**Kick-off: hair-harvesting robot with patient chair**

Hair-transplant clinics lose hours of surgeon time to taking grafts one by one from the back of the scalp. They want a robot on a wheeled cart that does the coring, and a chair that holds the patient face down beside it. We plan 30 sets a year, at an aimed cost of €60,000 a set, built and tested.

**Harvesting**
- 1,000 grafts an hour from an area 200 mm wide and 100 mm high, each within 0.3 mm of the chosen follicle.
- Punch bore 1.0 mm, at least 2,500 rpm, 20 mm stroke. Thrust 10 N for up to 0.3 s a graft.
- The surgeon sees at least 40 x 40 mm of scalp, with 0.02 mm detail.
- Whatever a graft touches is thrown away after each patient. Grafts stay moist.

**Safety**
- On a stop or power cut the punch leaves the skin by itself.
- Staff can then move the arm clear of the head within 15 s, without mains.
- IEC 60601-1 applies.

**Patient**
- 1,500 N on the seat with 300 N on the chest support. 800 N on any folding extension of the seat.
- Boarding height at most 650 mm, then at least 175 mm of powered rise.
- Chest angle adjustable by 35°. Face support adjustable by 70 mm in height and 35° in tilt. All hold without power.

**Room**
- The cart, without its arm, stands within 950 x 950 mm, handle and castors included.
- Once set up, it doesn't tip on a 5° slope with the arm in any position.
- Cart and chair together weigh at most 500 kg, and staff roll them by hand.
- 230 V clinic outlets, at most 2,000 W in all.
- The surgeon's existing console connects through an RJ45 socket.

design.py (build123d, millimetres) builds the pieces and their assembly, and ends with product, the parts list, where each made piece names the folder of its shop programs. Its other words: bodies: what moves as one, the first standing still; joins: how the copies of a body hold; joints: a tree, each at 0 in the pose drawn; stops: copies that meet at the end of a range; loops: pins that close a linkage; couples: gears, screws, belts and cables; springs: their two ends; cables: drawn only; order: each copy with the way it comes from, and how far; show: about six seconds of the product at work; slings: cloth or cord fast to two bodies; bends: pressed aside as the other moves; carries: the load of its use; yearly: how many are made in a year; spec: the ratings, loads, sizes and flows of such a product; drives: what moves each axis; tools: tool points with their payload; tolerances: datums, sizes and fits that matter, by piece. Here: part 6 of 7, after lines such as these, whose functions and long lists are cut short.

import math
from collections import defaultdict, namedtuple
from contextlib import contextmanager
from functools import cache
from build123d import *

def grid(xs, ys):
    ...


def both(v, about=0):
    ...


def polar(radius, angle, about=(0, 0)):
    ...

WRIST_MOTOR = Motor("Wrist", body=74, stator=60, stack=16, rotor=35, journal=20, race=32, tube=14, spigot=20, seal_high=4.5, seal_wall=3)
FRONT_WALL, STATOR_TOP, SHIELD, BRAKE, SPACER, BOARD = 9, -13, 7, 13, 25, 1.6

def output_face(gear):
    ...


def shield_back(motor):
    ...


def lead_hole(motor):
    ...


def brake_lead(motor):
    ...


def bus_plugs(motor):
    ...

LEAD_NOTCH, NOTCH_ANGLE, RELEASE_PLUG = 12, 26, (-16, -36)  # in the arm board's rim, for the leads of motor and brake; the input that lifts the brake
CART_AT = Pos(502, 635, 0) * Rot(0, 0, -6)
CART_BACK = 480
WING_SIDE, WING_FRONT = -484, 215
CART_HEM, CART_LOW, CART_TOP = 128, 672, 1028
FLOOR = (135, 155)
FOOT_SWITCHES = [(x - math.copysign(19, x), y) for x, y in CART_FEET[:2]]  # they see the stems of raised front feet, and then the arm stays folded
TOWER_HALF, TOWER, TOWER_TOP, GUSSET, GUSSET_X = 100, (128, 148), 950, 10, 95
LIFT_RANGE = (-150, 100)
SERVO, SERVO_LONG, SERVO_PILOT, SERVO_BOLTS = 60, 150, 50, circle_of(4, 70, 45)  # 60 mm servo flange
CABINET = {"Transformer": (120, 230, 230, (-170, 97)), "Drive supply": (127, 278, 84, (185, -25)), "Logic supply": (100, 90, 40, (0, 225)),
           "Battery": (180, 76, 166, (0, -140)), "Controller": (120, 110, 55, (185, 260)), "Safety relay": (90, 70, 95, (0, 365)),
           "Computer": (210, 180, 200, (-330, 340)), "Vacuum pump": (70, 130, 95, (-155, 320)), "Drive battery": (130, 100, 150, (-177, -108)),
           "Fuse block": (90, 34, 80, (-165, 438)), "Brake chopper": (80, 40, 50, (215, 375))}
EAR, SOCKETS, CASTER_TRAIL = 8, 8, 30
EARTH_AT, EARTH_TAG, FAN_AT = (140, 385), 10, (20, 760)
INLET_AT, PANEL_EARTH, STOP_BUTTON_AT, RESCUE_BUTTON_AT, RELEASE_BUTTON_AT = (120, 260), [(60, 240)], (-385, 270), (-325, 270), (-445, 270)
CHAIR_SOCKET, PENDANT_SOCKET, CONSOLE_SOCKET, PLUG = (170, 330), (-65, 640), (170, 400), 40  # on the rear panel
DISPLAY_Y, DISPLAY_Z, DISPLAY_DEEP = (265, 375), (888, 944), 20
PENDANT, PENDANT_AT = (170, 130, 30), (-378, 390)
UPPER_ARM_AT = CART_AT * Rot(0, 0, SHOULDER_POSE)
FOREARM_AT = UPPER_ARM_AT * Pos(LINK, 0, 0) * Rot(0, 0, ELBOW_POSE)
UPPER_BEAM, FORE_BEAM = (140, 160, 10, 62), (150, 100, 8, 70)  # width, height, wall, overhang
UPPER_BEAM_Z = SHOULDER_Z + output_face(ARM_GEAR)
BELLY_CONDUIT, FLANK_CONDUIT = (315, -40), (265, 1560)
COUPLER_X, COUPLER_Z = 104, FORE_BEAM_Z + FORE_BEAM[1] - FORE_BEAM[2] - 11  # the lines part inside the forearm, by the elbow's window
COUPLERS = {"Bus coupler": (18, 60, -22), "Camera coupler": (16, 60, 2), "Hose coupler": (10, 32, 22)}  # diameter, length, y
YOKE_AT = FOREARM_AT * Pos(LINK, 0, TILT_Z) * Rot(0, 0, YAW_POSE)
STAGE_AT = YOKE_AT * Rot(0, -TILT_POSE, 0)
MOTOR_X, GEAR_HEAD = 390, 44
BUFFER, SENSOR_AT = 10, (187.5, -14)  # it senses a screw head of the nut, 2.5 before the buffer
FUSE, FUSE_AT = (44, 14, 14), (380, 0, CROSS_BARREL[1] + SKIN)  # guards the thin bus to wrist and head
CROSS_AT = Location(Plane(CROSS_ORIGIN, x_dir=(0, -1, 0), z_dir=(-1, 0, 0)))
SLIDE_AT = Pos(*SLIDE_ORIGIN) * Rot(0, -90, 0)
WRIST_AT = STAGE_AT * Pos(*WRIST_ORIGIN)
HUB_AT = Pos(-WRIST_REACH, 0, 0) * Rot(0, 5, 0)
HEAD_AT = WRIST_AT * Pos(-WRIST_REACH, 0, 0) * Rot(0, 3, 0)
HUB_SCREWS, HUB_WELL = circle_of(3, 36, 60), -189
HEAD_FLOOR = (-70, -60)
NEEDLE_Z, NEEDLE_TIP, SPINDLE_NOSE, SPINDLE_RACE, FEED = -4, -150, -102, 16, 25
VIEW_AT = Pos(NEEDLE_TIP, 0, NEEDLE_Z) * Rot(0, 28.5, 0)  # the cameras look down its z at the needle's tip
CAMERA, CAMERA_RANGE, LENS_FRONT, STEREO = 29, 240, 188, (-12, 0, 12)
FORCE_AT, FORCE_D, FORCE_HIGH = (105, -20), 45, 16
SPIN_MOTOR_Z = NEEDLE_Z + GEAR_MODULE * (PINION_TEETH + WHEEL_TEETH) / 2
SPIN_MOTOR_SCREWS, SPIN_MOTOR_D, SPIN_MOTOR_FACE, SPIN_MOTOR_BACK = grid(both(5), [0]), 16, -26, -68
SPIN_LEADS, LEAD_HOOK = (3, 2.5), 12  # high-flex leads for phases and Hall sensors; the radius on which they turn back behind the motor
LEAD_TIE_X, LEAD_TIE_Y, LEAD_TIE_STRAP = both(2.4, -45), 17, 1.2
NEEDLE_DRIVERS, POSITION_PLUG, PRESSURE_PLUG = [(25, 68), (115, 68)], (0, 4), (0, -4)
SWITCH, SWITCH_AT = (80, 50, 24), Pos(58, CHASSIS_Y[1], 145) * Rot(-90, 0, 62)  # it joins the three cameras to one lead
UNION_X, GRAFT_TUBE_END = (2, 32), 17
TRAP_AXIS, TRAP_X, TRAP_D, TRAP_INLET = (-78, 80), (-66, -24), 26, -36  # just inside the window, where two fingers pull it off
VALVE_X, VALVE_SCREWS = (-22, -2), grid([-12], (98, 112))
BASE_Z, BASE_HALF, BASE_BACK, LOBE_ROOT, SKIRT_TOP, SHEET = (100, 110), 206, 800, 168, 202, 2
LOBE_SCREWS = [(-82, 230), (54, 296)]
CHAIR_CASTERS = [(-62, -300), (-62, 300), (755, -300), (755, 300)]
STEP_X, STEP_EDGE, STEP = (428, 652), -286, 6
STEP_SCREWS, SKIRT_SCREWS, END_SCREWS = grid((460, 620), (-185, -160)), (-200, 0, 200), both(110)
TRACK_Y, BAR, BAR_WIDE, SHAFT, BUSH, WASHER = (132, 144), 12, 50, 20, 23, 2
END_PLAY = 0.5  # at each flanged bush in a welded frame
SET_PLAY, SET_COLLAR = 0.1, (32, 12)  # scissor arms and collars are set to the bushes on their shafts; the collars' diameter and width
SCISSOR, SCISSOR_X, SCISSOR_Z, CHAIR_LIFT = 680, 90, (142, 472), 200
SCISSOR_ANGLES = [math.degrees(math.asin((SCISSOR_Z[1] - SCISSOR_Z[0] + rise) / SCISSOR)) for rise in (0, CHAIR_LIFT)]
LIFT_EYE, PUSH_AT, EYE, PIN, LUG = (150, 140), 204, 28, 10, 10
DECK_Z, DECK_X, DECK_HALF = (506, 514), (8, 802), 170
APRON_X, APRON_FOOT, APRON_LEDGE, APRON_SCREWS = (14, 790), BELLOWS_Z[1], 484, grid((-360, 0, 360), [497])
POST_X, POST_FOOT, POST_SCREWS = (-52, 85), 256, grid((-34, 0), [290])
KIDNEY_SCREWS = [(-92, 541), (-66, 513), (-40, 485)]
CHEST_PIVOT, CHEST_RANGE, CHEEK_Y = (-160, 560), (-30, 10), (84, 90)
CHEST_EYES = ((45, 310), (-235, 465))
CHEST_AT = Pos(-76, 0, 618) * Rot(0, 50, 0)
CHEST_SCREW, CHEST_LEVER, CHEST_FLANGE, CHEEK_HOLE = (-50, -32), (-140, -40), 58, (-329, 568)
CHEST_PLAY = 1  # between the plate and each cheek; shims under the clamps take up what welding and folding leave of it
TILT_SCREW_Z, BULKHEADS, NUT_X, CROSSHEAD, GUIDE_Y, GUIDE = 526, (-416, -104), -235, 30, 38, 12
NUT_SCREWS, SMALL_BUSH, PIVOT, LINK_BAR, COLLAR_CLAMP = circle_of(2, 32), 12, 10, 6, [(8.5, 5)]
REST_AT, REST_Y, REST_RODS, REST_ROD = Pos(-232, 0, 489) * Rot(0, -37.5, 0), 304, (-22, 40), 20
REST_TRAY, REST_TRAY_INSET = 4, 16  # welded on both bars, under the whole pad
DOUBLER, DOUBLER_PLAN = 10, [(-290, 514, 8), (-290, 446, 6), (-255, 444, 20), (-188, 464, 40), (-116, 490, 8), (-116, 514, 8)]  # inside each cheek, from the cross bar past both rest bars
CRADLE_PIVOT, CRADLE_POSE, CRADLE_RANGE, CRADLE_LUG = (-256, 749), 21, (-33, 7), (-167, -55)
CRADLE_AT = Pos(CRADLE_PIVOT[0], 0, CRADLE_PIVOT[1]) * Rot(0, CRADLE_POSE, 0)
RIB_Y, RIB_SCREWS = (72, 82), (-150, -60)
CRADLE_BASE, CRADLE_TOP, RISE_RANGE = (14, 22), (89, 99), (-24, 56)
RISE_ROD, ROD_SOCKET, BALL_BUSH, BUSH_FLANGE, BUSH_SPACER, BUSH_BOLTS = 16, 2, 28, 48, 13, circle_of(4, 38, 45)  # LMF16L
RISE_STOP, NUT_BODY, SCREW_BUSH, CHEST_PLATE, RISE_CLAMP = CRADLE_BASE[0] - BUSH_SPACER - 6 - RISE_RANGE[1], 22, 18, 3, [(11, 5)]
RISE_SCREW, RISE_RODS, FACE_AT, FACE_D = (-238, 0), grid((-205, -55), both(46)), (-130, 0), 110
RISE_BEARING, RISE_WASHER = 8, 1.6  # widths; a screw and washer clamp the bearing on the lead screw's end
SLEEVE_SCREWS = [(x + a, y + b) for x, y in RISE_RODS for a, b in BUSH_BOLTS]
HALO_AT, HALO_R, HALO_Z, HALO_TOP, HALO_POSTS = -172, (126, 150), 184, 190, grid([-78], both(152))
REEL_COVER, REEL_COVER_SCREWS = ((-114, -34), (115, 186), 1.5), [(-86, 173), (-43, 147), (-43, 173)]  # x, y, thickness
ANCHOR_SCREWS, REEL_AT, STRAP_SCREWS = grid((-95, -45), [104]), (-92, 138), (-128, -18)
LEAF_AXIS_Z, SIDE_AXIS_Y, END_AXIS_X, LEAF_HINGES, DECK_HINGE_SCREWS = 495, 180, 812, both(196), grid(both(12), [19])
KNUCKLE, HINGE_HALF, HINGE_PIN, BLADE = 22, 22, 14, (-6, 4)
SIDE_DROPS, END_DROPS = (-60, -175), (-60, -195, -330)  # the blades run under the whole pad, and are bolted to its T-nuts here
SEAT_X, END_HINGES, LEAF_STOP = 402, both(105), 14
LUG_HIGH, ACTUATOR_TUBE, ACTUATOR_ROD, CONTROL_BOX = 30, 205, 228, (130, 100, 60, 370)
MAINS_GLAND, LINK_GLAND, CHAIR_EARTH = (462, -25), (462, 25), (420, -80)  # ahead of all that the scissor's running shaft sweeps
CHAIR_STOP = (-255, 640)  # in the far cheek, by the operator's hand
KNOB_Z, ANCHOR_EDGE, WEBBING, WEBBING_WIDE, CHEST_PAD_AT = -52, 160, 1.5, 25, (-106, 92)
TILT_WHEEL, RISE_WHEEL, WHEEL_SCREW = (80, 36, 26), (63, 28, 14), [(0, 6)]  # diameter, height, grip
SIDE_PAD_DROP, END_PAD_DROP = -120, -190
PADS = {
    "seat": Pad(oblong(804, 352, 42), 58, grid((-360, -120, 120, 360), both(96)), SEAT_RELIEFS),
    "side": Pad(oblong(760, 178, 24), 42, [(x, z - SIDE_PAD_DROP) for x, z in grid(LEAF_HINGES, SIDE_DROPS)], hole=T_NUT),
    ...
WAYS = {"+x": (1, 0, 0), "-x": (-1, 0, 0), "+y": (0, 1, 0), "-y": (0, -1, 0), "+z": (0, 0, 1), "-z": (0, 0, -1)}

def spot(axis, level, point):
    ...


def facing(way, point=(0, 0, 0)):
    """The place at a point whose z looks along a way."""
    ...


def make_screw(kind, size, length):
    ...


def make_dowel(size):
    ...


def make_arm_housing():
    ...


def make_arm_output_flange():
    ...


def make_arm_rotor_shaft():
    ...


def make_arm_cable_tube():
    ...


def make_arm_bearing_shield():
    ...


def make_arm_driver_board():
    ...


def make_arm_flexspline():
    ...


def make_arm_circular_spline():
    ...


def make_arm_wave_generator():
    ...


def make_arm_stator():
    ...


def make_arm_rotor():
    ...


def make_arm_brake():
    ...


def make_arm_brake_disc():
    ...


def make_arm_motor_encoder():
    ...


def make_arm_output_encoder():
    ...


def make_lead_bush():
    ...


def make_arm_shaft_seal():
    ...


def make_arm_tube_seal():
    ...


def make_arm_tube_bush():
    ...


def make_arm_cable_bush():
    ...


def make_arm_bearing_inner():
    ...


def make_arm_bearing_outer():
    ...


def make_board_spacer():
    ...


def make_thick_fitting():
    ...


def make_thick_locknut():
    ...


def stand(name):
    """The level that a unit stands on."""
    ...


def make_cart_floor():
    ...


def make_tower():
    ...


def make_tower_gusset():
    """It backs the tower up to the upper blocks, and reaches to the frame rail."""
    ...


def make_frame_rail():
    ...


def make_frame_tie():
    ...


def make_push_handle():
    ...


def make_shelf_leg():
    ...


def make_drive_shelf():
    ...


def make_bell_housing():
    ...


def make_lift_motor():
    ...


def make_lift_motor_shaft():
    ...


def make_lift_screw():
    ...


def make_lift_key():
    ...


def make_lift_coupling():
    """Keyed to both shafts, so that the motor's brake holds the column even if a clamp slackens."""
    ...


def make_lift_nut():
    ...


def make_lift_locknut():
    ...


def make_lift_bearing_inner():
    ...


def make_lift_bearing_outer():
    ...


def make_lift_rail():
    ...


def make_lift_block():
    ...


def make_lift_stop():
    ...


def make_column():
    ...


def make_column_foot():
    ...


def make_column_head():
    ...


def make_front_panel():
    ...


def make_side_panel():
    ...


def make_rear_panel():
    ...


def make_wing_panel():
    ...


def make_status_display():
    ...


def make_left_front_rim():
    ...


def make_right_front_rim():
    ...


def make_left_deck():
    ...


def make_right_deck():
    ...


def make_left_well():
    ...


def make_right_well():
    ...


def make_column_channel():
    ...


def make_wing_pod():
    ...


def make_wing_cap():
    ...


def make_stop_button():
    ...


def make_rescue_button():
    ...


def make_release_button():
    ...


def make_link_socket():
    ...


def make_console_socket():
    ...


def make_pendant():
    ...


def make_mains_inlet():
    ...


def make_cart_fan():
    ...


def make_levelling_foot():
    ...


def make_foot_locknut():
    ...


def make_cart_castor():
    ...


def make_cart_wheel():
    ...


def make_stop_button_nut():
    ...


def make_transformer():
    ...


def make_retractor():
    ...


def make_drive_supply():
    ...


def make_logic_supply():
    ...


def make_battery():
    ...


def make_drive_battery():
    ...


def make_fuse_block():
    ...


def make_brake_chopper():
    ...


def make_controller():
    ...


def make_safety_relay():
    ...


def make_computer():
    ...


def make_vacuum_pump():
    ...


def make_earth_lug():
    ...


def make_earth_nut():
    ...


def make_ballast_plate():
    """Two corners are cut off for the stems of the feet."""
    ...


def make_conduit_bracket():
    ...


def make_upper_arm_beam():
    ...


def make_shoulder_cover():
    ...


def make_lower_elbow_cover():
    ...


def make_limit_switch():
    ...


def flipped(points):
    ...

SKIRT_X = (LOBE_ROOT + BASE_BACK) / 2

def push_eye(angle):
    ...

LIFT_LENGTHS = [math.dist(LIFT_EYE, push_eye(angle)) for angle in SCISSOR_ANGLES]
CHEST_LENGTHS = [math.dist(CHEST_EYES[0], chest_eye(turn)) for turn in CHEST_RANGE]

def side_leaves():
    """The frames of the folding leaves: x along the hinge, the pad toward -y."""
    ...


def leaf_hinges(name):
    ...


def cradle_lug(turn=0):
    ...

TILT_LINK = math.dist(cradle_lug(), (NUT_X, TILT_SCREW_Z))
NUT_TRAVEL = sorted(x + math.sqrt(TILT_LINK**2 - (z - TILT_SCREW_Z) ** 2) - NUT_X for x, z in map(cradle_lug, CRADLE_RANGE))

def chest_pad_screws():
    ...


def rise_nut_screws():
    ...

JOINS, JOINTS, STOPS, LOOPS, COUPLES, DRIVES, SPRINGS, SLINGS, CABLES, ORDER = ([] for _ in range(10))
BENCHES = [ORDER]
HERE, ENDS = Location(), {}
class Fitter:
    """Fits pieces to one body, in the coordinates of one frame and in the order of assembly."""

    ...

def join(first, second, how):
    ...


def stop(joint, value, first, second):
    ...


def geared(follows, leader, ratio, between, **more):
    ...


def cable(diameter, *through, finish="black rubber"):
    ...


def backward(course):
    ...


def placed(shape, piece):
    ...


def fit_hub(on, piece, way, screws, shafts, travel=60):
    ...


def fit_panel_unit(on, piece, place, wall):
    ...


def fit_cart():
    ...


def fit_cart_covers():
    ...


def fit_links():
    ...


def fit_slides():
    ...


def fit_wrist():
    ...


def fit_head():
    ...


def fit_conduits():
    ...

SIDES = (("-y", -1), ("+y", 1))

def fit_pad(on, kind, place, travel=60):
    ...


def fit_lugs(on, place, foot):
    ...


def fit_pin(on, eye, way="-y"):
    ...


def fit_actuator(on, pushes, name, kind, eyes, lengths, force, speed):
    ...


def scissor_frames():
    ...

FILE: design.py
def fit_scissors(base, seat_):
    rise, (outer, inner) = SCISSOR_ANGLES[0], scissor_frames()
    flange = WASHER - END_PLAY + SET_PLAY
    outer_y, inner_y = (TRACK_Y[0] - k * (flange + BAR) + BAR / 2 for k in (1, 2))
    collar_y = TRACK_Y[0] - flange - SET_COLLAR[1] / 2
    for way, side in SIDES:
        inner.at(facing(way, (SCISSOR, side * TRACK_Y[0], 0))).put("Slot bush", "-z")
    ENDS["lift actuator"] = fit_actuator(base, inner, "chair lift", "Lift", (LIFT_EYE, push_eye(rise)), LIFT_LENGTHS, 6000, 6)
    for way, side in SIDES:
        with outer.aside("outer arm " + way, "+z"):
            arm = outer.put("Outer scissor arm", "+z", Pos(0, side * outer_y, 0))
            outer.at(facing(way, (SCISSOR / 2, side * (outer_y - BAR / 2), 0))).put("Shaft bush", "-z", press=arm)
    inner.put("Inner scissor arm", "+z", *[Pos(0, y, 0) for y in both(inner_y)])
    inner.put("Push arm", "+z", *[Pos(0, y, 0) for y in both(EYE / 2 + 1 + LUG / 2)])
    inner.put("Scissor shaft", "+y", facing("+y", (SCISSOR / 2, 0, 0)), travel=300)
    with seat_.aside("seat frame", [(-40, 0, 0), (0, 0, 300)]):
        deck = seat_.put("Seat deck", "+z")
        sides = seat_.put("Seat side", "-z", *[Pos(0, y, 0) for y in both(sum(TRACK_Y) / 2)], weld=deck)
        anchor = facing("-x", spot("y", 0, CHEST_EYES[0]))
        fit_lugs(seat_, anchor, seat_.put("Seat cross bar", "-z", anchor, travel=100, weld=sides))
        for (way, side), plate in zip(SIDES, sides):
            seat_.at(facing(way, (SCISSOR_X, side * TRACK_Y[0], SCISSOR_Z[1]))).put("Shaft bush", "-z", press=plate)
            outer.at(facing(way, (SCISSOR, side * TRACK_Y[0], 0))).put("Slot bush", "-z")
    ends = (("-x", 0, 180), ("+x", SCISSOR, 0))
    for way, x, turn in ends:  # the collars locate the seat sideways
        inner.put("Set collar", way, *[facing("+y", (x, y - SET_COLLAR[1] / 2, 0)) * Rot(0, 0, turn) for y in both(collar_y)], travel=20)
    for frame, y in ((outer, outer_y), (inner, inner_y)):
        frame.put("Scissor shaft", "+y", facing("+y"), travel=300)
        frame.put("Scissor shaft", "+y", facing("+y", (SCISSOR, 0, 0)), travel=300)
        for way, x in (("-x", -SHAFT / 2 - 12), ("+x", SCISSOR + SHAFT / 2 + 12)):
            frame.screws(6, 12, way, x, grid(both(y), [0]), "Set")
    for way, x, turn in ends:
        inner.screws(6, 6, way, x + polar(SHAFT / 2 + 6, turn)[0], grid(both(collar_y), [0]), "Set")
    inner.screws(6, 12, "+z", SHAFT / 2 + 12, grid([SCISSOR / 2], both(EYE / 2 + 1 + LUG / 2) + both(inner_y)), "Set")
    base.joint("scissor foot", "hinge", outer.body, "+y", at=outer.point(0, 0, 0))
    outer.joint("scissor centre", "hinge", inner.body, "+y", at=(SCISSOR / 2, 0, 0))
    inner.joint("scissor head", "hinge", "seat", "+y")
    for guide, frame in (("floor", inner), ("seat", outer)):
        LOOPS.append({"between": [guide, frame.body], "at": frame.point(SCISSOR, 0, 0), "axis": WAYS["+y"], "type": "slot", "along": WAYS["+x"]})
    fit_pin(Fitter(HERE, inner.body), push_eye(rise))


def fit_chest_frame(chest):
    """The welded frame, with the screw that tilts the cradle."""
    slider, turning = chest.at(Pos(NUT_X, 0, TILT_SCREW_Z), "crosshead"), chest.at(facing("+x", (0, 0, TILT_SCREW_Z)), "tilt wheel")
    near = chest.put("Chest cheek", "+z", Pos(0, -sum(CHEEK_Y), 0))
    anchor = Pos(*spot("y", 0, CHEST_EYES[1])) * Rot(0, 104, 0)
    doubler = chest.put("Cheek doubler", "+y", Pos(0, DOUBLER / 2 - CHEEK_Y[0], 0), weld=near)
    bar = chest.put("Chest cross bar", "+y", anchor, weld=doubler)
    fit_lugs(chest, anchor, bar)
    doubler = chest.put("Cheek doubler", "+y", Pos(0, CHEEK_Y[0] - DOUBLER / 2, 0), weld=bar)
    walls = [chest.put(name + " bulkhead", "+y", Pos(x, 0, 0), weld=near) for name, x in zip(("Front", "Rear"), BULKHEADS)]
    cheeks = near, chest.put("Far chest cheek", "+y", weld=[doubler, *walls])
    for (way, side), cheek in zip(SIDES, cheeks):
        chest.put("Trunnion", way, facing(way, spot("y", side * CHEEK_Y[1], CHEST_PIVOT)), weld=cheek)
        bars = chest.put("Rest bar", way, *[REST_AT * Pos(x, 0, 0) * Rot(0, 0, 90 - 90 * side) for x in REST_RODS], weld=cheek)
        chest.at(REST_AT).put("Rest tray", "+z", Pos(0, side * REST_Y, 0), weld=bars)
    for (way, side), cheek in zip(SIDES, cheeks):
        chest.at(facing(way, spot("y", side * CHEEK_Y[0], CRADLE_PIVOT))).put("Pivot bush", "-z", press=cheek)
    chest.put("Pivot bush", "-x", facing("+x", (BULKHEADS[1], 0, TILT_SCREW_Z)), press=walls[1])
    with chest.aside("crosshead", "+z", 300):
        head = slider.put("Crosshead", "+z")
        nut = slider.put("Tilt nut", "-x", facing("+x", (-CROSSHEAD / 2, 0, 0)) * Rot(0, 0, 90))
        slider.screws(4, 16, "-x", -CROSSHEAD / 2 - 6, NUT_SCREWS)
        rods = chest.put("Guide rod", "-x", *[facing("+x", (0, y, TILT_SCREW_Z)) for y in both(GUIDE_Y)], travel=170)
        for way, side, travel in (("-x", -1, NUT_TRAVEL[0]), ("+x", 1, NUT_TRAVEL[1])):
            collar = fit_hub(chest.at(facing(way, (NUT_X + travel + side * CROSSHEAD / 2, GUIDE_Y, TILT_SCREW_Z))), "Stop collar", "+z", COLLAR_CLAMP, rods[1], 170)
            stop("cradle nut", travel, head, collar)
        x, z = cradle_lug()
        link = slider.at(Rot(0, -math.degrees(math.atan2(z - TILT_SCREW_Z, x - NUT_X)), 0), "tilt links")
        for way, side in SIDES:
            inside = RIB_Y[0] - WASHER - LINK_BAR
            with link.aside("tilt link " + way, way):
                strut = link.put("Tilt link", "+z", Pos(0, side * (inside + LINK_BAR / 2), 0))
                link.at(facing(way, (0, side * inside, 0))).put("Pivot bush", "-z", press=strut)
                link.at(facing(way, (TILT_LINK, side * (inside + LINK_BAR), 0)) * facing("-z")).put("Pivot bush", "-z", press=strut)
            slider.put("Shoulder screw", way, facing(way, (0, side * (inside - WASHER), 0)))
    chest.screws(6, 20, "-x", BULKHEADS[0], grid(both(GUIDE_Y), [TILT_SCREW_Z]))
    chest.screws(6, 20, "+x", BULKHEADS[1] + LUG, grid(both(GUIDE_Y), [TILT_SCREW_Z]))
    screw = turning.put("Tilt screw", "-z", travel=340)
    chest.put("Screw bush", "-x", facing("+x", (BULKHEADS[0], 0, TILT_SCREW_Z)), press=walls[0])
    wheel = turning.at(facing("-z", (0, 0, BULKHEADS[0] - 6)) * Rot(0, 0, 200))
    wheel.put("Tilt wheel", "+z")
    wheel.screws(5, 10, "+y", 16, WHEEL_SCREW, "Set")
    fit_panel_unit(chest, "Stop button", facing("+y", spot("y", CHEEK_Y[1], CHAIR_STOP)), CHEEK_Y[1] - CHEEK_Y[0])
    chest.joint("tilt wheel", "hinge", "tilt wheel", "+x", at=(BULKHEADS[0], 0, TILT_SCREW_Z))
    chest.joint("cradle nut", "slide", "crosshead", "+x", NUT_TRAVEL, (NUT_X, 0, TILT_SCREW_Z), holds_by=[nut, screw])
    slider.joint("tilt links", "hinge", "tilt links", "+y")
    geared("tilt wheel", "cradle nut", -360 / 2, [screw, nut], unit=True)


def fit_cradle(chest):
    cradle, top, turning = (Fitter(CRADLE_AT, body) for body in ("cradle", "cushion", "rise wheel"))
    under = CRADLE_BASE[0]
    with cradle.aside("cradle", "+z", 200):
        plate = cradle.put("Cradle base", "+z")
        cradle.put("Cradle rib", "-z", HERE, Pos(0, -sum(RIB_Y), 0))
        cradle.screws(5, 16, "+z", CRADLE_BASE[1], grid(RIB_SCREWS, both(sum(RIB_Y) / 2)))
        cradle.put("Bushing spacer", "-z", *[Pos(*at, under - BUSH_SPACER) for at in RISE_RODS])
        sleeves = cradle.put("Ball bushing", "-z", *[Pos(*at, under - BUSH_SPACER) for at in RISE_RODS], travel=80)
        cradle.screws(4, 25, "-z", under - BUSH_SPACER - 6, SLEEVE_SCREWS)
        nut = cradle.put("Rise nut", "-z", Pos(*RISE_SCREW, under) * Rot(0, 0, 90))
        cradle.screws(4, 12, "-z", under - 6, rise_nut_screws())
        cradle.put("Strap anchor", "-z", Pos(0, 0, under - 4), facing("-z", (0, 0, under - 4)))
        cradle.screws(5, 16, "-z", under - 8, ANCHOR_SCREWS + flipped(ANCHOR_SCREWS))
        lid = REEL_COVER[2]
        cradle.put("Reel cover", "+z", Pos(0, 0, under + lid / 2), facing("-z", (0, 0, under + lid / 2)))
        cradle.screws(4, 8, "+z", under + lid, REEL_COVER_SCREWS + flipped(REEL_COVER_SCREWS), "Button")
        cradle.put("Strap reel", "+z", *[Pos(REEL_AT[0], y, under + lid) for y in both(REEL_AT[1])])
        boot = cradle.put("Cradle bellows", "+z", travel=80, glue=plate)
        with top.aside("cushion", "+z", 200):
            table = top.put("Cradle top", "+z")
            outer, inner = top.unit("Tail bearing outer", "Tail bearing inner", "rise wheel", "-z", Pos(*RISE_SCREW, CRADLE_TOP[0]))
            screw = turning.put("Rise screw", "-z", Pos(*RISE_SCREW), press=inner)
            turning.put("Rise washer", "+z", Pos(*RISE_SCREW, CRADLE_TOP[0] + RISE_BEARING))
            turning.screws(6, 16, "+z", CRADLE_TOP[0] + RISE_BEARING + RISE_WASHER, [RISE_SCREW], "Button")
            top.put("Halo post", "+z", *[Pos(*at) for at in HALO_POSTS])
            top.screws(6, 16, "-z", CRADLE_TOP[0], HALO_POSTS, "Button")
            rods = top.put("Rise rod", "-z", *[Pos(*at) for at in RISE_RODS])
            top.screws(8, 25, "+z", CRADLE_TOP[1], RISE_RODS, "Countersunk")
            fit_pad(top, "Face", Pos(0, 0, CRADLE_TOP[1]), 100)
            fit_pad(top, "Chin", Pos(0, 0, CRADLE_TOP[1]), 100)
            top.screws(4.2, 22, "-z", CRADLE_TOP[0], PADS["face"].screws + PADS["chin"].screws, "Tapping")
            halo = top.put("Halo", "+z")
            top.screws(6, 16, "+z", HALO_TOP, HALO_POSTS)
            top.put("Head strap", "+z", glue=halo)  # on hook-and-loop tape
        collars = [fit_hub(top.at(facing("-z", (*at, RISE_STOP))), "Rise collar", "+z", RISE_CLAMP, rod) for at, rod in zip(RISE_RODS[:2], rods)]
        wheel = turning.at(facing("-z", (*RISE_SCREW, KNOB_Z)))
        wheel.put("Rise wheel", "+z")
        wheel.screws(5, 10, "+y", 16, WHEEL_SCREW, "Set")
    join(outer, table, "glue")
    join(boot, table, "glue")
    for way, side in SIDES:
        cradle.put("Shoulder screw", way, facing(way, (0, side * RIB_Y[1], 0)))
        cradle.at(facing(way, spot("y", side * RIB_Y[0], CRADLE_LUG)) * facing("-z")).put("Shoulder screw", "+z", travel=20)
    for piece, x in zip(("Long strap", "Short strap"), STRAP_SCREWS):
        Fitter(Pos(*cradle.point(x, -ANCHOR_EDGE, under - 4)), "cradle").put(piece, "-y", travel=20)
    cradle.screws(4, 12, "-y", -ANCHOR_EDGE - WEBBING, grid(STRAP_SCREWS, [under - 4]), "Button")
    chest.joint("cradle tilt", "hinge", "cradle", "+y", at=spot("y", 0, CRADLE_PIVOT))
    LOOPS.append({"between": ["tilt links", "cradle"], "at": spot("y", 0, cradle_lug()), "axis": WAYS["+y"]})
    cradle.joint("cradle rise", "slide", "cushion", "+z", RISE_RANGE, (RISE_RODS[0][0], 0, 30), holds_by=[nut, screw], after={"lift": LIFT_RANGE[1]})
    top.joint("rise wheel", "hinge", "rise wheel", "+z", at=(*RISE_SCREW, CRADLE_TOP[0]))
    geared("rise wheel", "cradle rise", 360 / 2, [screw, nut], unit=True)
    stop("cradle rise", RISE_RANGE[0], table, sleeves[0])
    stop("cradle rise", RISE_RANGE[1], collars[0], sleeves[0])
    SLINGS.append([boot, "cradle", "cushion"])
    top.put("Mannequin head", "+z", rests=["Face vinyl-1", "Chin vinyl-1"])


def fit_leaf(name):
    frame, end = side_leaves()[name], name == "end leaf"
    fixed, leaf = Fitter(frame, "seat"), Fitter(frame, name)
    kind, hinge, middle, drops = ("End", "End hinge", END_PAD_DROP, END_DROPS) if end else ("Side", "Hinge", SIDE_PAD_DROP, SIDE_DROPS)
    with leaf.aside(name, [(0, -60, 0), (0, 0, 100)]):
        fit_pad(leaf, kind, facing("-y", (0, BLADE[0] - SHEET, middle)))
        leaf.put(kind + " tray", "+y")
        hinges = [fixed.unit(hinge + " fork", hinge + " blade", name, "+y", Pos(x, 0, 0)) for x in leaf_hinges(name)]
        leaf.screws(6, 25, "+y", BLADE[1], grid(leaf_hinges(name), drops), "Countersunk")
    fixed.screws(8, 20, "-z", -1, [(x + a, b) for x in leaf_hinges(name) for a, b in DECK_HINGE_SCREWS], then=[(0, 30, 0), (0, 0, -252)] if end else None)
    fixed.joint(name, "hinge", name, "-x", (0, 90), holds_by=hinges[0])
    stop(name, 90, hinges[0][1], "Seat deck-1")

def fit_chair():
    base, seat_, chest = (Fitter(HERE, body) for body in ("floor", "seat", "chest"))
    plate = base.put("Chair base", "+z")
    tracks = base.put("Base track", "+z", *[Pos(0, y, 0) for y in both(sum(TRACK_Y) / 2)], weld=plate)
    fit_lugs(base, Pos(*spot("y", 0, LIFT_EYE)), plate)
    for (way, side), track_ in zip(SIDES, tracks):
        base.at(facing(way, (SCISSOR_X, side * TRACK_Y[0], SCISSOR_Z[0]))).put("Shaft bush", "-z", press=track_)
    for at in CHAIR_CASTERS:
        base.unit("Chair castor", "Chair wheel", "floor", "-z", Pos(*at, BASE_Z[0]))
    base.put("Step", "-z")
    base.screws(8, 16, "-z", BASE_Z[0] - STEP, STEP_SCREWS)
    base.put("Control box", "+z", Pos(CONTROL_BOX[3], 0, BASE_Z[1]))
    base.screws(5, 10, "+z", BASE_Z[1] + 3, grid([CONTROL_BOX[3]], both(CONTROL_BOX[1] / 2 + EAR)))
    base.put("Cable gland", "+z", *[Pos(*at, BASE_Z[1]) for at in (MAINS_GLAND, LINK_GLAND)])
    base.put("Earth lug", "+z", Pos(*CHAIR_EARTH, BASE_Z[1]))
    base.screws(5, 10, "+z", BASE_Z[1] + 1, [CHAIR_EARTH])
    fit_scissors(base, seat_)
    ENDS["chest actuator"] = fit_actuator(seat_, chest, "chest support", "Chest", CHEST_EYES, CHEST_LENGTHS, 3000, 5)

    with chest.aside("chest frame", "-x"):
        fit_chest_frame(chest)
    for (way, side), name in zip(SIDES, ("Near", "Far")):
        with seat_.aside(name.lower() + " hinge", [(0, side * 50, 0), (0, 0, 250)]):
            hinge = seat_.put(name + " hinge plate", way)
            seat_.at(facing(way, spot("y", side * TRACK_Y[1], CHEST_PIVOT))).put("Shaft bush", "-z", press=hinge)
        seat_.screws(8, 25, "-y" if side > 0 else "+y", side * TRACK_Y[0], KIDNEY_SCREWS, then=[(0, 0, 150)])
    seat_.joint("chest hinge", "hinge", "chest", "+y", at=spot("y", 0, CHEST_PIVOT))
    fit_pin(chest, CHEST_EYES[1], [(0, -55, 0), (0, 0, -100)])
    fit_cradle(chest)
    slope = chest.at(CHEST_AT)
    with slope.aside("chest pads", "+z"):
        slope.put("Chest plate", "+z")
        for _, side in SIDES:
            fit_pad(slope, "Chest", Pos(CHEST_PAD_AT[0], side * CHEST_PAD_AT[1], 0) * Rot(0, 0, 90 - 90 * side))
        slope.screws(4.2, 13, "-z", -CHEST_PLATE, chest_pad_screws(), "Tapping")
    for (way, side), name in zip(SIDES, ("Near", "Far")):
        slope.put("Shim washer", "-z", *[facing(way, spot("y", side * CHEEK_Y[1], at)) for at in (CHEST_SCREW, CHEST_LEVER)], travel=34)
        slope.screws(6, 10, way, side * (CHEEK_Y[1] + CHEST_PLAY + CHEST_PLATE), [CHEST_SCREW])
        slope.put("Clamping lever", way, facing(way, spot("y", side * (CHEEK_Y[1] + CHEST_PLAY + CHEST_PLATE), CHEST_LEVER)))
        base.put(name + " lobe cover", [(0, 0, 16), (0, side * 300, 0)])
        base.screws(4, 12, "+z", BASE_Z[1] + 4, LOBE_SCREWS if side > 0 else flipped(LOBE_SCREWS))
        flank = base.at(Pos(SKIRT_X, side * BASE_HALF, 0) * Rot(0, 0, 90 + 90 * side))
        flank.put("Side skirt", "-y")
        flank.screws(4, 12, "-y", -SHEET, grid(SKIRT_SCREWS, [sum(BASE_Z) / 2]), "Button")
    base.put("End skirt", "+x", Pos(BASE_BACK, 0, 0) * Rot(0, 0, 90))
    base.screws(4, 12, "+x", BASE_BACK + SHEET, grid(END_SCREWS, [sum(BASE_Z) / 2]), "Button")
    fit_pad(seat_, "Seat", Pos(SEAT_X, 0, DECK_Z[1]))
    seat_.screws(4.2, 19, "-z", DECK_Z[0], [(SEAT_X + x, y) for x, y in PADS["seat"].screws], "Tapping", [(0, 0, -60)])
    fit_leaf("near leaf")
    fit_leaf("far leaf")
    aprons = []
    for _, side in SIDES:
        flank = seat_.at(Pos(SEAT_X, 0, 0) * Rot(0, 0, 90 + 90 * side))
        aprons.append(flank.put("Side apron", "-x" if side > 0 else "+x", travel=800))
        flank.screws(4, 12, "-y", -SHEET - TRACK_Y[1], APRON_SCREWS, "Button")
    aprons.append(seat_.put("End apron", "+x"))
    seat_.screws(4, 12, "+x", APRON_X[1] + SHEET, grid(both(sum(TRACK_Y) / 2), [SCISSOR_Z[1]]), "Button")
    fit_leaf("end leaf")
    BENCHES[-1].append({"put": [boot := base.copy("Lift bellows")], "in_place": "opened"})
    JOINS.extend([boot, other, "glue"] for other in ("Side skirt-1", "Side skirt-2", *aprons))  # hook-and-loop tape
    SLINGS.append([boot, "floor", "seat"])
    seat_.put("Post cover", "-x", travel=70)
    for way, side in SIDES:
        seat_.screws(4, 30, way, side * (TRACK_Y[1] + 20), POST_SCREWS, "Countersunk")
        rest = chest.at(REST_AT * Pos(0, side * REST_Y, 0))
        fit_pad(rest, "Rest", HERE)
        rest.screws(6, 16, "-z", -REST_TRAY, PADS["rest"].screws, "Button")

# ---------------------------------------------------------------- wiring
ARM_BUS, WRIST_BUS, CAMERA_LEAD, SUCTION, SIGNAL, RELEASE_LEAD = 8.5, 4, 6.5, 4, 2.5, 3
# three buses, camera lead, hose and two release leads: their angles in the cart's conduit, and their places in the elbow's bore
LANES, ELBOW_LANES = (0, 65, 130, 190, 235, 270, 300), {1: (0, 5.2), 2: (0, -5.2), 3: (6.6, 0), 4: (-7.2, -2), 6: (-7.6, 2.4)}
# Camera lead and suction hose hang in a free loop between chassis and hood, which pays out as the head pitches
PITCH_LOOP = [(114, -136, 62), (138, -122, 68), (170, -120, 62), (188, -120, 28), (160, -120, 2), (122, -121, 22), (92, -122, 58), (58, -124, 80)]


def board_face(name):
    return shield_back(ENDS[name][1].motor) - SPACER - BOARD


def plug(name, k):
    on, gear = ENDS[name]
    return on.via((*bus_plugs(gear.motor)[k], board_face(name)), "+z")


def bore(name, at):
    """The way down a hollow shaft, from its output to its board."""
    on, gear = ENDS[name]
    return [on.via((*at, z), "-z") for z in (output_face(gear) + 6, board_face(name) - 4)]


def through_shaft(name, k, at):
    on, gear = ENDS[name]
    x, y = bus_plugs(gear.motor)[k]
    reach = math.dist(at, (x, y)) / 2
    return [*bore(name, at), on.via(((x + at[0]) / 2, (y + at[1]) / 2, board_face(name) - 4 - reach), (x - at[0], y - at[1], 0)), plug(name, k)]


def in_conduit(ways, name, first, second, at=(0, 0)):
    return [ENDS[first].via((*at, -14), "+z"), *ways[name], ENDS[second].via((*at, -14), "-z")]


def socket(name, k):
    *_, high, (x, y) = CABINET[name]
    return Fitter(CART_AT, "floor").via((x + 8 * k, y, stand(name) + high + SOCKETS), "+z")


def release_button(x):
    return Fitter(CART_AT, "floor").via((RELEASE_BUTTON_AT[0] + x, RELEASE_BUTTON_AT[1], CART_TOP - 25), "+z")


def coupler_ends(name):
    _, long, y = COUPLERS[name]
    return [Fitter(FOREARM_AT, "forearm").via((COUPLER_X + x, y, COUPLER_Z), "+x") for x in (0, long)]


def wire_cart():
    cart = Fitter(CART_AT, "floor")
    inlet = [cart.via((INLET_AT[0], CART_BACK - 45, z), "-y") for z in both(10, INLET_AT[1])]
    cable(3, inlet[0], cart.via((EARTH_AT[0] + EARTH_TAG, EARTH_AT[1], FLOOR[1] + 10), "-z"), finish="green plastic")
    cable(3, inlet[0], *cart.run((98, 412, 245)), ENDS["panel earth"].via((EARTH_TAG, 0, 10), "-z"), finish="green plastic")
    cable(7, inlet[1], *cart.run((126, 330, 300), (112, 274, 300), (60, 262, 300), (-90, 262, 318), (-140, 240, 400), (-152, 150, 450)), *backward([socket("Transformer", 2)]))
    for d, first, points, second in (
        (7, ("Transformer", 0), [(-168, 150, 440), (-160, 232, 385), (-90, 245, 300), (95, 240, 300), (225, 170, 290), (222, 30, 290)], ("Drive supply", 3)),
        (6, ("Transformer", -2), [(-186, 150, 432), (-180, 232, 375), (-90, 230, 280), (0, 226, 262)], ("Logic supply", 3)),
        (6, ("Battery", 0), [(-50, -130, 370), (-103, -85, 335), (-105, -30, 305), (-105, 60, 285), (-105, 170, 275), (-102, 205, 268), (-80, 218, 262)], ("Logic supply", -3)),
        (9, ("Drive supply", -2), [(160, -60, 340), (90, -115, 410), (-60, -115, 415), (-135, -108, 380)], ("Drive battery", 3)),
        (9, ("Drive battery", -3), [(-225, -75, 365), (-255, 20, 350), (-250, 200, 350), (-170, 290, 400), (-90, 375, 400), (0, 368, 335)], ("Safety relay", 2)),
        *[(4, ("Controller", k), [(160 + 6 * way, 310, 345), (90, 400 + 5 * way, 385), (-90, 445 + 5 * way, 390), (-150 + 8 * way, 445, 320)], ("Fuse block", way))
          for k, way in ((-2, 0), (-4, -1), (-5, -2), (-6, -3))],
        (9, ("Safety relay", -3), [(-50, 385, 315), (-115, 425, 305)], ("Fuse block", 3)),
        (6, ("Safety relay", 0), [(-35, 395, 335), (-115, 435, 325)], ("Fuse block", 2)),
        (6, ("Fuse block", 1), [(-125, 452, 340), (40, 440, 365), (170, 400, 305)], ("Brake chopper", 0)),
        (5, ("Logic supply", 1), [(40, 245, 255), (130, 258, 262)], ("Controller", -3)),
        (5, ("Logic supply", 0), [(-5, 255, 280), (-14, 330, 300)], ("Safety relay", -2)),
        (5, ("Logic supply", -1), [(-40, 240, 265), (-110, 245, 280), (-200, 300, 420), (-265, 330, 470)], ("Computer", 3)),
        (5, ("Controller", 2), [(170, 330, 400), (0, 380, 470), (-260, 350, 485)], ("Computer", 1)),
        (5, ("Controller", -1), [(150, 320, 300), (65, 362, 310)], ("Safety relay", 3)),
        (4, ("Controller", 0), [(160, 345, 320), (0, 405, 325), (-115, 350, 305)], ("Vacuum pump", 2)),
    ):
        cable(d, socket(*first), *cart.run(*points), *backward([socket(*second)]))
    cable(3, socket("Controller", 3), *cart.run((200, 400, 600)), cart.via((FAN_AT[0] + 60, CART_BACK - 15, FAN_AT[1] - 40), "-x"))
    for k, at, long in ((-1, STOP_BUTTON_AT, 40), (-1.5, RESCUE_BUTTON_AT, 25)):
        cable(4, socket("Safety relay", k), *cart.run((-60, 380 + long, 560), (at[0] + 50, at[1] + 40, 820)), cart.via((*at, CART_TOP - long), "+z"))
    cable(RELEASE_LEAD, socket("Drive battery", -5), *cart.run((-240, -60, 420), (-255, 200, 600), (-300, 245, 700), (-420, 262, 900)), release_button(-5))
    cable(RELEASE_LEAD, socket("Safety relay", 4), *cart.run((36, 320, 310), (24, 215, 275)), cart.via((9, TOWER[1], 240), "-y"), cart.via((9, SERVO / 2 + 9, 240), "-y"))
    for at, unit, points in ((CHAIR_SOCKET, ("Safety relay", 1), [(130, 405, 365), (45, 372, 360)]), (PENDANT_SOCKET, ("Safety relay", 0.5), [(-45, 410, 590), (0, 385, 420)]),
                             (PENDANT_SOCKET, ("Computer", 2), [(-110, 405, 630), (-270, 350, 530)]), (CONSOLE_SOCKET, ("Computer", 0), [(130, 415, 430), (-60, 420, 500), (-280, 360, 505)])):
        cable(5, cart.via(spot("y", CART_BACK - 25, at), "-y"), *cart.run(*points), *backward([socket(*unit)]))
    cable(4, socket("Computer", -2), *cart.run((-400, 335, 700), (-430, 322, 880)), cart.via((WING_SIDE + DISPLAY_DEEP, sum(DISPLAY_Y) / 2, sum(DISPLAY_Z) / 2), "-x"))
    (left, front), (right, _) = FOOT_SWITCHES
    cable(SIGNAL, cart.via((left + 9, front, FLOOR[1] + 3), "+x"), *cart.run((-190, -188, 175), (-100, -192, 178), (100, -194, 178), (190, -188, 175)), cart.via((right - 9, front, FLOOR[1] + 3), "+x"))
    cable(SIGNAL, cart.via((right + 6, front, FLOOR[1] + 6), "+z"), *cart.run((240, -170, 250), (256, -110, 290), (258, -20, 292), (258, 90, 292), (252, 170, 290), (190, 240, 265)), *backward([socket("Controller", 1)]))
    cable(6, cart.via(spot("y", CART_BACK + PLUG, PENDANT_SOCKET), "+y"), *cart.run((-85, 560, 560), (-120, 530, 260), (-200, 520, 170), (-290, 520, 260), (-360, 530, 800), (-375, 520, 1010)),
          cart.via((PENDANT_AT[0], PENDANT_AT[1] + PENDANT[1] / 2, CART_TOP + PENDANT[2] / 2), "-y"))
    cable(ARM_BUS, socket("Fuse block", 0), *cart.run((-130, 410, 365), (-30, 325, 365), (8, 215, 290)), cart.via((0, TOWER[1], 240), "-y"), cart.via((0, SERVO / 2 + 9, 240), "-y"))


def slide_plug(on, y):
    return on.via((MOTOR_X - 38, y, -57), "+x")


def wire_robot(ways):
    wire_cart()
    cart, upper, fore, yoke = Fitter(CART_AT, "floor"), Fitter(UPPER_ARM_AT, "upper arm"), Fitter(FOREARM_AT, "forearm"), Fitter(YOKE_AT, "yoke")
    cross, slide = Fitter(STAGE_AT * CROSS_AT, "cross bed"), Fitter(STAGE_AT * SLIDE_AT, "slide bed")
    wrist, hub, head, sled = Fitter(WRIST_AT, "wrist"), Fitter(WRIST_AT * HUB_AT, "wrist"), Fitter(HEAD_AT, "head"), Fitter(HEAD_AT, "sled")

    def trunk(start, lane):
        """From the cart into the upper arm."""
        return [*start, *cart.run((40, 345, 520 + 12 * lane), (130, 330 + 9 * lane, 760), (162, 275, 845 + 9 * lane)), *in_conduit(ways, "cart", "cart", "belly", polar(8.5, LANES[lane]))]

    def to_elbow(start, lane):
        x, y = polar(8.5, -LANES[lane], BELLY_CONDUIT)
        return [*trunk(start, lane), upper.via((x, y, UPPER_BEAM_Z + UPPER_BEAM[2]), "+z"), *upper.run((x + 42, y + 20, 1358))]

    def release_plug(name):
        return ENDS[name][0].via((RELEASE_PLUG[0], -RELEASE_PLUG[1], board_face(name)), "+z")

    cable(ARM_BUS, *trunk([socket("Fuse block", -1)], 0), *upper.run((316, -40, 1305), (255, -30, 1350), (60, 0, 1345)), *through_shaft("shoulder", 0, (4, -2)))
    cable(ARM_BUS, *to_elbow([socket("Fuse block", -2)], 2), *through_shaft("elbow", 1, ELBOW_LANES[2]))
    cable(ARM_BUS, *backward([plug("elbow", 0)]), *fore.run((-16, -36, 1590), (50, -38, 1580), (110, -30, 1545), (200, 0, 1525), (280, 10, 1528), (322, 12, 1565), (345, 13, 1593)), plug("yaw", 1))
    cable(ARM_BUS, *backward(through_shaft("yaw", 0, (0, 0))), yoke.via((0, 16, 61), "+y"), *yoke.run((14, 65, 60), (32, 108, 54), (34, 124, 32)), plug("tilt", 1))
    button = [*backward([release_button(5)]), *cart.run((-400, 290, 850), (-200, 340, 600), (-60, 350, 560))]
    cable(RELEASE_LEAD, *trunk(button, 5), *upper.run((308, -31, 1305), (255, -18, 1345), (55, 12, 1345)), *bore("shoulder", (-2, 7)), release_plug("shoulder"))
    cable(RELEASE_LEAD, *to_elbow(button, 6), *bore("elbow", ELBOW_LANES[6]), release_plug("elbow"))
    near, far = coupler_ends("Bus coupler")
    cable(ARM_BUS, *to_elbow([socket("Fuse block", -3)], 1), *bore("elbow", ELBOW_LANES[1]), *fore.run((30, -14, 1597)), near)
    cable(ARM_BUS, far, *fore.run((232, -26, 1566)), fore.via((FLANK_CONDUIT[0], -66, FLANK_CONDUIT[1]), "-y"),
          *in_conduit(ways, "forearm", "forearm back", "slide in")[:-1], *slide.run((378, -62, 25), (360, -34, 22), (329, -16, 8), (322, -10, -32)), slide_plug(slide, -10))
    cable(ARM_BUS, *backward([slide_plug(slide, 4)]), *slide.run((316, 0, -35), (317, -14, 6), (328, -36, 24), (338, -62, 25)), *in_conduit(ways, "loop", "slide out", "barrel in")[1:],
          *cross.run((328, 30, -56)), slide_plug(cross, 10))
    fuse_in, fuse_out = (cross.at(Pos(*FUSE_AT)).via((x, 0, FUSE[2] / 2), "+x") for x in both(FUSE[0] / 2))
    cable(ARM_BUS, *backward([slide_plug(cross, -4)]), *cross.run((322, -4, -90), (322, 0, -180)), fuse_in)
    cable(WRIST_BUS, fuse_out, *cross.run((432, 8, -185), (420, 32, -120), (398, 42, -76)), *in_conduit(ways, "arch", "barrel out", "wrist thin"),
          *wrist.run((-14, -100, 41), (-8, -58, 42), (-1, -20, 43)), *through_shaft("swing", 0, (0, 2.5)))
    cable(WRIST_BUS, *backward(through_shaft("swing", 1, (0, -2.5))), *wrist.run((0, -5, 35), (2, -22, 42), (1, -58, 39), (-2, -112, 39)),
          *hub.run((300, -162, 65), (245, -196, 60), (180, -197, 59), (122, -192, 58), (100, -186, 47), (72, -182, 19), (45, -181, 6), (18, -182, 0), (4, -177, 0)), *through_shaft("pitch", 0, (0, 0)))
    for on in (cross, slide):
        cable(SIGNAL, on.via((SENSOR_AT[0], SENSOR_AT[1] - 5, 12), "-y"), *on.run((198, -27, 12), (235, -27, 12), (295, -10, 18), (316, 14, 8), (322, 12, -35)), on.via((MOTOR_X - 38, 0, -49), "+x"))

    level = HEAD_FLOOR[1] + SPACER + BOARD

    def driver(k, at):
        return head.via((NEEDLE_DRIVERS[k][0] + at[0], NEEDLE_DRIVERS[k][1] + at[1], level), "+z")

    def to_spin_motor(k, rise):
        """Through the tie, one lead over the other, and round a fixed bend into the motor's back."""
        tied, end = SPIN_MOTOR_Z + (-SPIN_LEADS[1], SPIN_LEADS[0])[k] / 2, SPIN_MOTOR_Z + rise
        return [*[sled.via((x, LEAD_TIE_Y, tied), "-x") for x in LEAD_TIE_X[::-1]], sled.via((SPIN_MOTOR_BACK, 2 * LEAD_HOOK, end), "-x"),
                sled.via((SPIN_MOTOR_BACK - LEAD_HOOK, LEAD_HOOK, end), "-y"), sled.via((SPIN_MOTOR_BACK, 0, end), "+x")]

    plugs, phases, auxiliary = bus_plugs(WRIST_MOTOR), lead_hole(WRIST_MOTOR), brake_lead(WRIST_MOTOR)
    cable(WRIST_BUS, *backward([plug("pitch", 1)]), *head.run((-12, -32, 22), (0, 0, 46), (0, 45, 25)), *backward([driver(0, plugs[1])]))
    cable(WRIST_BUS, driver(0, plugs[0]), *head.run((45, 80, -2)), *backward([driver(1, plugs[0])]))
    cable(3, driver(1, auxiliary), *head.run((85, 30, 26), (25, -10, 36), (4, -42, 8)), *backward(bore("pitch", (0, 3.6))), hub.via((0, HUB_WELL, 3.6), "-y"))
    cable(SPIN_LEADS[0], driver(0, phases), *head.run((49, 61, 8), (31, 38, 34), (-5, 20, 28)), *to_spin_motor(0, 0))
    cable(3, driver(1, phases), *head.run((140, 45, -12)), head.via((140, 10, -20), "-y"))
    cable(SPIN_LEADS[1], driver(0, POSITION_PLUG), *head.run((27, 65, 2), (18, 42, 27), (-9, 22, 30)), *to_spin_motor(1, 4))
    cable(SIGNAL, driver(1, POSITION_PLUG), *head.run((122, 48, -6)), head.via((130, 10, -20), "-y"))
    cable(SIGNAL, driver(1, plugs[1]), *head.run((82, 22, 4), (72, -30, -8), (66, -36, -42)), head.via((*polar(FORCE_D / 2, 210, FORCE_AT), -52), (*polar(1, 30), 0)))
    (trap_y, trap_z), valve_x = TRAP_AXIS, sum(VALVE_X) / 2
    cable(SIGNAL, driver(0, auxiliary), *head.run((45, 35, 20), (55, 10, 80), (15, -35, 100)), head.via((valve_x, trap_y + 10, trap_z), "-y"))
    cable(SIGNAL, driver(0, PRESSURE_PLUG), *head.run((42, 42, 22), (52, 13, 84), (11, -34, 104)), head.via((valve_x - 5, trap_y + 10, trap_z), "-y"))

    def to_head(name, step):
        """From a coupler in the forearm through the thick conduit into the head."""
        return [coupler_ends(name)[1], *fore.run((235, 28 - 2 * step, 1566 - step)), fore.via((FLANK_CONDUIT[0], 66, FLANK_CONDUIT[1] - step), "+y"), *in_conduit(ways, "thick", "forearm flank", "wrist thick", (0, step)),
                *hub.run((192, -183 + step, 61), (142, -183 + step, 65), (112 + 1.5 * step, -162, 73)), *head.run(*[(x, y - step, z) for x, y, z in PITCH_LOOP], (26, -122, 94 + step), (22, -90, 108 + step))]

    def switch_port(k):
        return head.at(SWITCH_AT).via((27 - 18 * k, 0, SWITCH[2]), "+z")

    for diameter, name, start, lane, finish in ((CAMERA_LEAD, "Camera coupler", socket("Computer", -1), 3, "black rubber"), (SUCTION, "Hose coupler", socket("Vacuum pump", -2), 4, "clear")):
        cable(diameter, *to_elbow([start], lane), *bore("elbow", ELBOW_LANES[lane]), *fore.run((ELBOW_LANES[lane][0] + 26, COUPLERS[name][2], 1595)), coupler_ends(name)[0], finish=finish)
    cable(CAMERA_LEAD, *to_head("Camera coupler", 6), *head.run((28, -62, 116), (50, -48, 119)), *backward([switch_port(0)]))
    for k, angle in enumerate(STEREO, 1):
        sight = head.at(VIEW_AT * Rot(angle, 0, 0))
        cable(5, switch_port(k), *sight.run((62, 0, CAMERA_RANGE + 15), (44, 0, CAMERA_RANGE + 52), (20, 0, CAMERA_RANGE + 64)), sight.via((0, 0, CAMERA_RANGE + 42), "-z"))
    for k in (0, 2):
        sight = head.at(VIEW_AT * Rot(STEREO[k], 0, 0))
        cable(2, sight.via((-CAMERA / 2, 0, CAMERA_RANGE + 20), "-x"), *sight.run((-24, 0, CAMERA_RANGE + 6)), sight.via((-22, 0, LENS_FRONT + 12), "-z"))
    cable(SUCTION, *to_head("Hose coupler", 0), *head.run((30, -72, 98), (20, -72, 82)), head.via((VALVE_X[1], *TRAP_AXIS), "-x"), finish="clear")
    cable(3, head.via((TRAP_INLET, trap_y + TRAP_D / 2, trap_z), "+y"), *head.run((-20, -35, 78), (35, -12, 62), (60, -4, 22)), sled.via((UNION_X[1], 0, NEEDLE_Z), "-x"), finish="clear")


def wire_chair():
    base, seat_, chest, cart = *(Fitter(HERE, body) for body in ("floor", "seat", "chest")), Fitter(CART_AT, "floor")
    outer, inner = scissor_frames()

    def box(x, y=0):
        return base.via((CONTROL_BOX[3] + x, y, BASE_Z[1] + CONTROL_BOX[2] + SOCKETS), "+z")

    def gland(at):
        return [base.via((*at, z), "-z") for z in (BASE_Z[1] + 40, BASE_Z[0] - 10)]

    def up_scissors(y):
        """Tied along both arms and round their pivots, so that its length doesn't change as the chair rises."""
        return [*base.run((320, y - 35, 215), (240, y - 10, 150), (150, y - 5, 126)), *outer.run((42, y, 0), (110, y + 14, 8), (250, y + 10, 8)), *inner.run((300, y, 0), (240, y, 0), (70, y, 0))]

    cable(5, box(-24), *base.run((320, 25, 210), (245, 55, 180)), ENDS["lift actuator"].via((50, 27, 54), "-y"))
    cable(5, box(-16), *up_scissors(92), *seat_.run((95, 88, 440), (45, 68, 395)), ENDS["chest actuator"].via((50, 27, 54), "-y"))
    cable(4, box(-8), *up_scissors(99), *seat_.run((90, 98, 446), (10, 85, 470), (-60, 55, 560)), *chest.run((-110, 35, 585), (-200, 15, 615), (-245, 20, 636)), chest.via(spot("y", CHEEK_Y[1] - 40, CHAIR_STOP), "+y"))
    cable(3, box(2), *base.run((390, -35, 212), (425, -75, 180)), base.via((CHAIR_EARTH[0] + EARTH_TAG, CHAIR_EARTH[1], BASE_Z[1] + 10), "-z"), finish="green plastic")
    cable(8, box(12), *base.run((420, -14, 222)), *gland(MAINS_GLAND), *base.run((520, -15, 20), (720, 30, 6), (900, 70, 4.5), (1070, 50, 4.5), (1118, -40, 4.5), (1062, -274, 4.5)), base.via((1044, -450, 4.5), "-y"))
    cable(7, box(23), *base.run((428, 14, 215)), *gland(LINK_GLAND), *base.run((480, 80, 18), (590, 240, 5), (680, 340, 5)), *cart.run((380, -200, 4), (440, 60, 4), (380, 480, 4), (240, 610, 30), (180, 585, 250)),
          cart.via(spot("y", CART_BACK + PLUG, CHAIR_SOCKET), "-y"))


fit_cart()
fit_cart_covers()
fit_links()
fit_slides()
fit_wrist()
fit_head()
wire_robot(fit_conduits())
with Fitter(HERE, "floor").aside("chair", "-y", 600):
    fit_chair()
wire_chair()

if __name__ == "__main__":
    assembly = Compound(children=[
        *placed(make_cart_floor(), "Cart floor"),  # Cart floor
        *placed(make_tower(), "Tower"),  # Tower
        *placed(make_tower_gusset(), "Tower gusset"),  # Tower gusset
        *placed(make_frame_rail(), "Frame rail"),  # Frame rail
        *placed(make_frame_tie(), "Frame tie"),  # Frame tie
        *placed(make_shelf_leg(), "Shelf leg"),  # Shelf leg
        *placed(make_drive_shelf(), "Drive shelf"),  # Drive shelf
        *placed(make_cart_castor(), "Cart castor"),  # Cart castor
        *placed(make_cart_wheel(), "Cart wheel"),  # Cart wheel
        *placed(make_foot_locknut(), "Foot locknut"),  # Foot locknut
        *placed(make_levelling_foot(), "Levelling foot"),  # Levelling foot
        *placed(make_ballast_plate(), "Ballast plate"),  # Ballast plate
        *placed(make_conduit_bracket(), "Conduit bracket"),  # Conduit bracket
        *placed(make_thick_fitting(), "Thick fitting"),  # Thick fitting
        *placed(make_thick_locknut(), "Thick locknut"),  # Thick locknut
        *placed(make_transformer(), "Transformer"),  # Transformer
        *placed(make_screw("Cap", 8, 16), "Cap screw M8x16"),  # Cap screw M8x16
        *placed(make_drive_supply(), "Drive supply"),  # Drive supply
        *placed(make_screw("Cap", 5, 10), "Cap screw M5x10"),  # Cap screw M5x10
        *placed(make_logic_supply(), "Logic supply"),  # Logic supply
        *placed(make_battery(), "Battery"),  # Battery
        *placed(make_controller(), "Controller"),  # Controller
        *placed(make_safety_relay(), "Safety relay"),  # Safety relay
        *placed(make_computer(), "Computer"),  # Computer
        *placed(make_vacuum_pump(), "Vacuum pump"),  # Vacuum pump
        *placed(make_drive_battery(), "Drive battery"),  # Drive battery
        *placed(make_fuse_block(), "Fuse block"),  # Fuse block
        *placed(make_brake_chopper(), "Brake chopper"),  # Brake chopper
        *placed(make_retractor(), "Retractor"),  # Retractor
        *placed(make_limit_switch(), "Limit switch"),  # Limit switch
        *placed(make_screw("Cap", 3, 12), "Cap screw M3x12"),  # Cap screw M3x12
        *placed(make_earth_lug(), "Earth lug"),  # Earth lug
        *placed(make_bell_housing(), "Bell housing"),  # Bell housing
        *placed(make_lift_bearing_outer(), "Lift bearing outer"),  # Lift bearing outer
        *placed(make_lift_bearing_inner(), "Lift bearing inner"),  # Lift bearing inner
        *placed(make_screw("Button", 5, 8), "Button screw M5x8"),  # Button screw M5x8
        *placed(make_lift_screw(), "Lift screw"),  # Lift screw
        *placed(make_lift_nut(), "Lift nut"),  # Lift nut
        *placed(make_lift_locknut(), "Lift locknut"),  # Lift locknut
        *placed(make_lift_key(), "Lift key"),  # Lift key
        *placed(make_lift_motor(), "Lift motor"),  # Lift motor
        *placed(make_lift_motor_shaft(), "Lift motor shaft"),  # Lift motor shaft
        *placed(make_lift_coupling(), "Lift coupling"),  # Lift coupling
        *placed(make_screw("Cap", 3, 8), "Cap screw M3x8"),  # Cap screw M3x8
        *placed(make_screw("Cap", 5, 16), "Cap screw M5x16"),  # Cap screw M5x16
        *placed(make_screw("Cap", 6, 20), "Cap screw M6x20"),  # Cap screw M6x20
        *placed(make_column_foot(), "Column foot"),  # Column foot
        *placed(make_screw("Cap", 6, 25), "Cap screw M6x25"),  # Cap screw M6x25
        *placed(make_column(), "Column"),  # Column
        *placed(make_dowel(5), "Dowel 5x16"),  # Dowel 5x16
        *placed(make_lift_rail(), "Lift rail"),  # Lift rail
        *placed(make_lift_block(), "Lift block"),  # Lift block
        *placed(make_screw("Cap", 8, 10), "Cap screw M8x10"),  # Cap screw M8x10
        *placed(make_screw("Cap", 6, 35), "Cap screw M6x35"),  # Cap screw M6x35
        *placed(make_screw("Cap", 6, 30), "Cap screw M6x30"),  # Cap screw M6x30
        *placed(make_lift_stop(), "Lift stop"),  # Lift stop
        *placed(make_column_head(), "Column head"),  # Column head
        *placed(make_right_well(), "Right well"),  # Right well
        *placed(make_right_deck(), "Right deck"),  # Right deck
        *placed(make_screw("Button", 5, 16), "Button screw M5x16"),  # Button screw M5x16
        *placed(make_left_well(), "Left well"),  # Left well
        *placed(make_left_deck(), "Left deck"),  # Left deck
        *placed(make_column_channel(), "Column channel"),  # Column channel
        *placed(make_right_front_rim(), "Right front rim"),  # Right front rim
        *placed(make_left_front_rim(), "Left front rim"),  # Left front rim
        *placed(make_side_panel(), "Side panel"),  # Side panel
        *placed(make_screw("Tapping", 2.9, 9.5), "Tapping screw 2.9x9.5"),  # Tapping screw 2.9x9.5
        *placed(make_screw("Button", 5, 10), "Button screw M5x10"),  # Button screw M5x10
        *placed(make_rear_panel(), "Rear panel"),  # Rear panel
        *placed(make_mains_inlet(), "Mains inlet"),  # Mains inlet
        *placed(make_screw("Button", 3, 8), "Button screw M3x8"),  # Button screw M3x8
        *placed(make_earth_nut(), "Earth nut"),  # Earth nut

        *placed(make_cart_fan(), "Cart fan"),  # Cart fan
        *placed(make_screw("Button", 4, 12), "Button screw M4x12"),  # Button screw M4x12
        *placed(make_link_socket(), "Link socket"),  # Link socket
        *placed(make_stop_button_nut(), "Stop button nut"),  # Stop button nut
        *placed(make_console_socket(), "Console socket"),  # Console socket
        *placed(make_wing_panel(), "Wing panel"),  # Wing panel
        *placed(make_wing_pod(), "Wing pod"),  # Wing pod
        *placed(make_status_display(), "Status display"),  # Status display
        *placed(make_wing_cap(), "Wing cap"),  # Wing cap
        *placed(make_stop_button(), "Stop button"),  # Stop button
        *placed(make_rescue_button(), "Rescue button"),  # Rescue button
        *placed(make_release_button(), "Release button"),  # Release button
        *placed(make_front_panel(), "Front panel"),  # Front panel
        *placed(make_push_handle(), "Push handle"),  # Push handle
        *placed(make_screw("Cap", 8, 20), "Cap screw M8x20"),  # Cap screw M8x20
        *placed(make_pendant(), "Pendant"),  # Pendant
        *placed(make_arm_housing(), "Arm housing"),  # Arm housing
        *placed(make_arm_bearing_outer(), "Arm bearing outer"),  # Arm bearing outer
        *placed(make_arm_bearing_inner(), "Arm bearing inner"),  # Arm bearing inner
        *placed(make_arm_stator(), "Arm stator"),  # Arm stator
        *placed(make_arm_rotor_shaft(), "Arm rotor shaft"),  # Arm rotor shaft
        *placed(make_arm_rotor(), "Arm rotor"),  # Arm rotor
        *placed(make_arm_tube_bush(), "Arm tube bush"),  # Arm tube bush
        *placed(make_arm_bearing_shield(), "Arm bearing shield"),  # Arm bearing shield
        *placed(make_lead_bush(), "Lead bush"),  # Lead bush
        *placed(make_board_spacer(), "Board spacer"),  # Board spacer
        *placed(make_arm_brake(), "Arm brake"),  # Arm brake
        *placed(make_arm_brake_disc(), "Arm brake disc"),  # Arm brake disc
        *placed(make_screw("Cap", 3, 20), "Cap screw M3x20"),  # Cap screw M3x20
        *placed(make_arm_motor_encoder(), "Arm motor encoder"),  # Arm motor encoder
        *placed(make_arm_shaft_seal(), "Arm shaft seal"),  # Arm shaft seal
        *placed(make_arm_flexspline(), "Arm flexspline"),  # Arm flexspline
        *placed(make_arm_circular_spline(), "Arm circular spline"),  # Arm circular spline
        *placed(make_arm_wave_generator(), "Arm wave generator"),  # Arm wave generator
        *placed(make_arm_output_flange(), "Arm output flange"),  # Arm output flange
        *placed(make_arm_cable_tube(), "Arm cable tube"),  # Arm cable tube
        *placed(make_arm_tube_seal(), "Arm tube seal"),  # Arm tube seal
        *placed(make_arm_output_encoder(), "Arm output encoder"),  # Arm output encoder
        *placed(make_arm_driver_board(), "Arm driver board"),  # Arm driver board
        *placed(make_screw("Cap", 3, 6), "Cap screw M3x6"),  # Cap screw M3x6
        *placed(make_arm_cable_bush(), "Arm cable bush"),  # Arm cable bush
        *placed(make_screw("Cap", 5, 40), "Cap screw M5x40"),  # Cap screw M5x40
        *placed(make_upper_arm_beam(), "Upper arm beam"),  # Upper arm beam
        *placed(make_screw("Cap", 5, 25), "Cap screw M5x25"),  # Cap screw M5x25
        *placed(make_shoulder_cover(), "Shoulder cover"),  # Shoulder cover
        *placed(make_lower_elbow_cover(), "Lower elbow cover"),  # Lower elbow cover
        *placed(make_screw("Countersunk", 4, 16), "Countersunk screw M4x16"),  # Countersunk screw M4x16
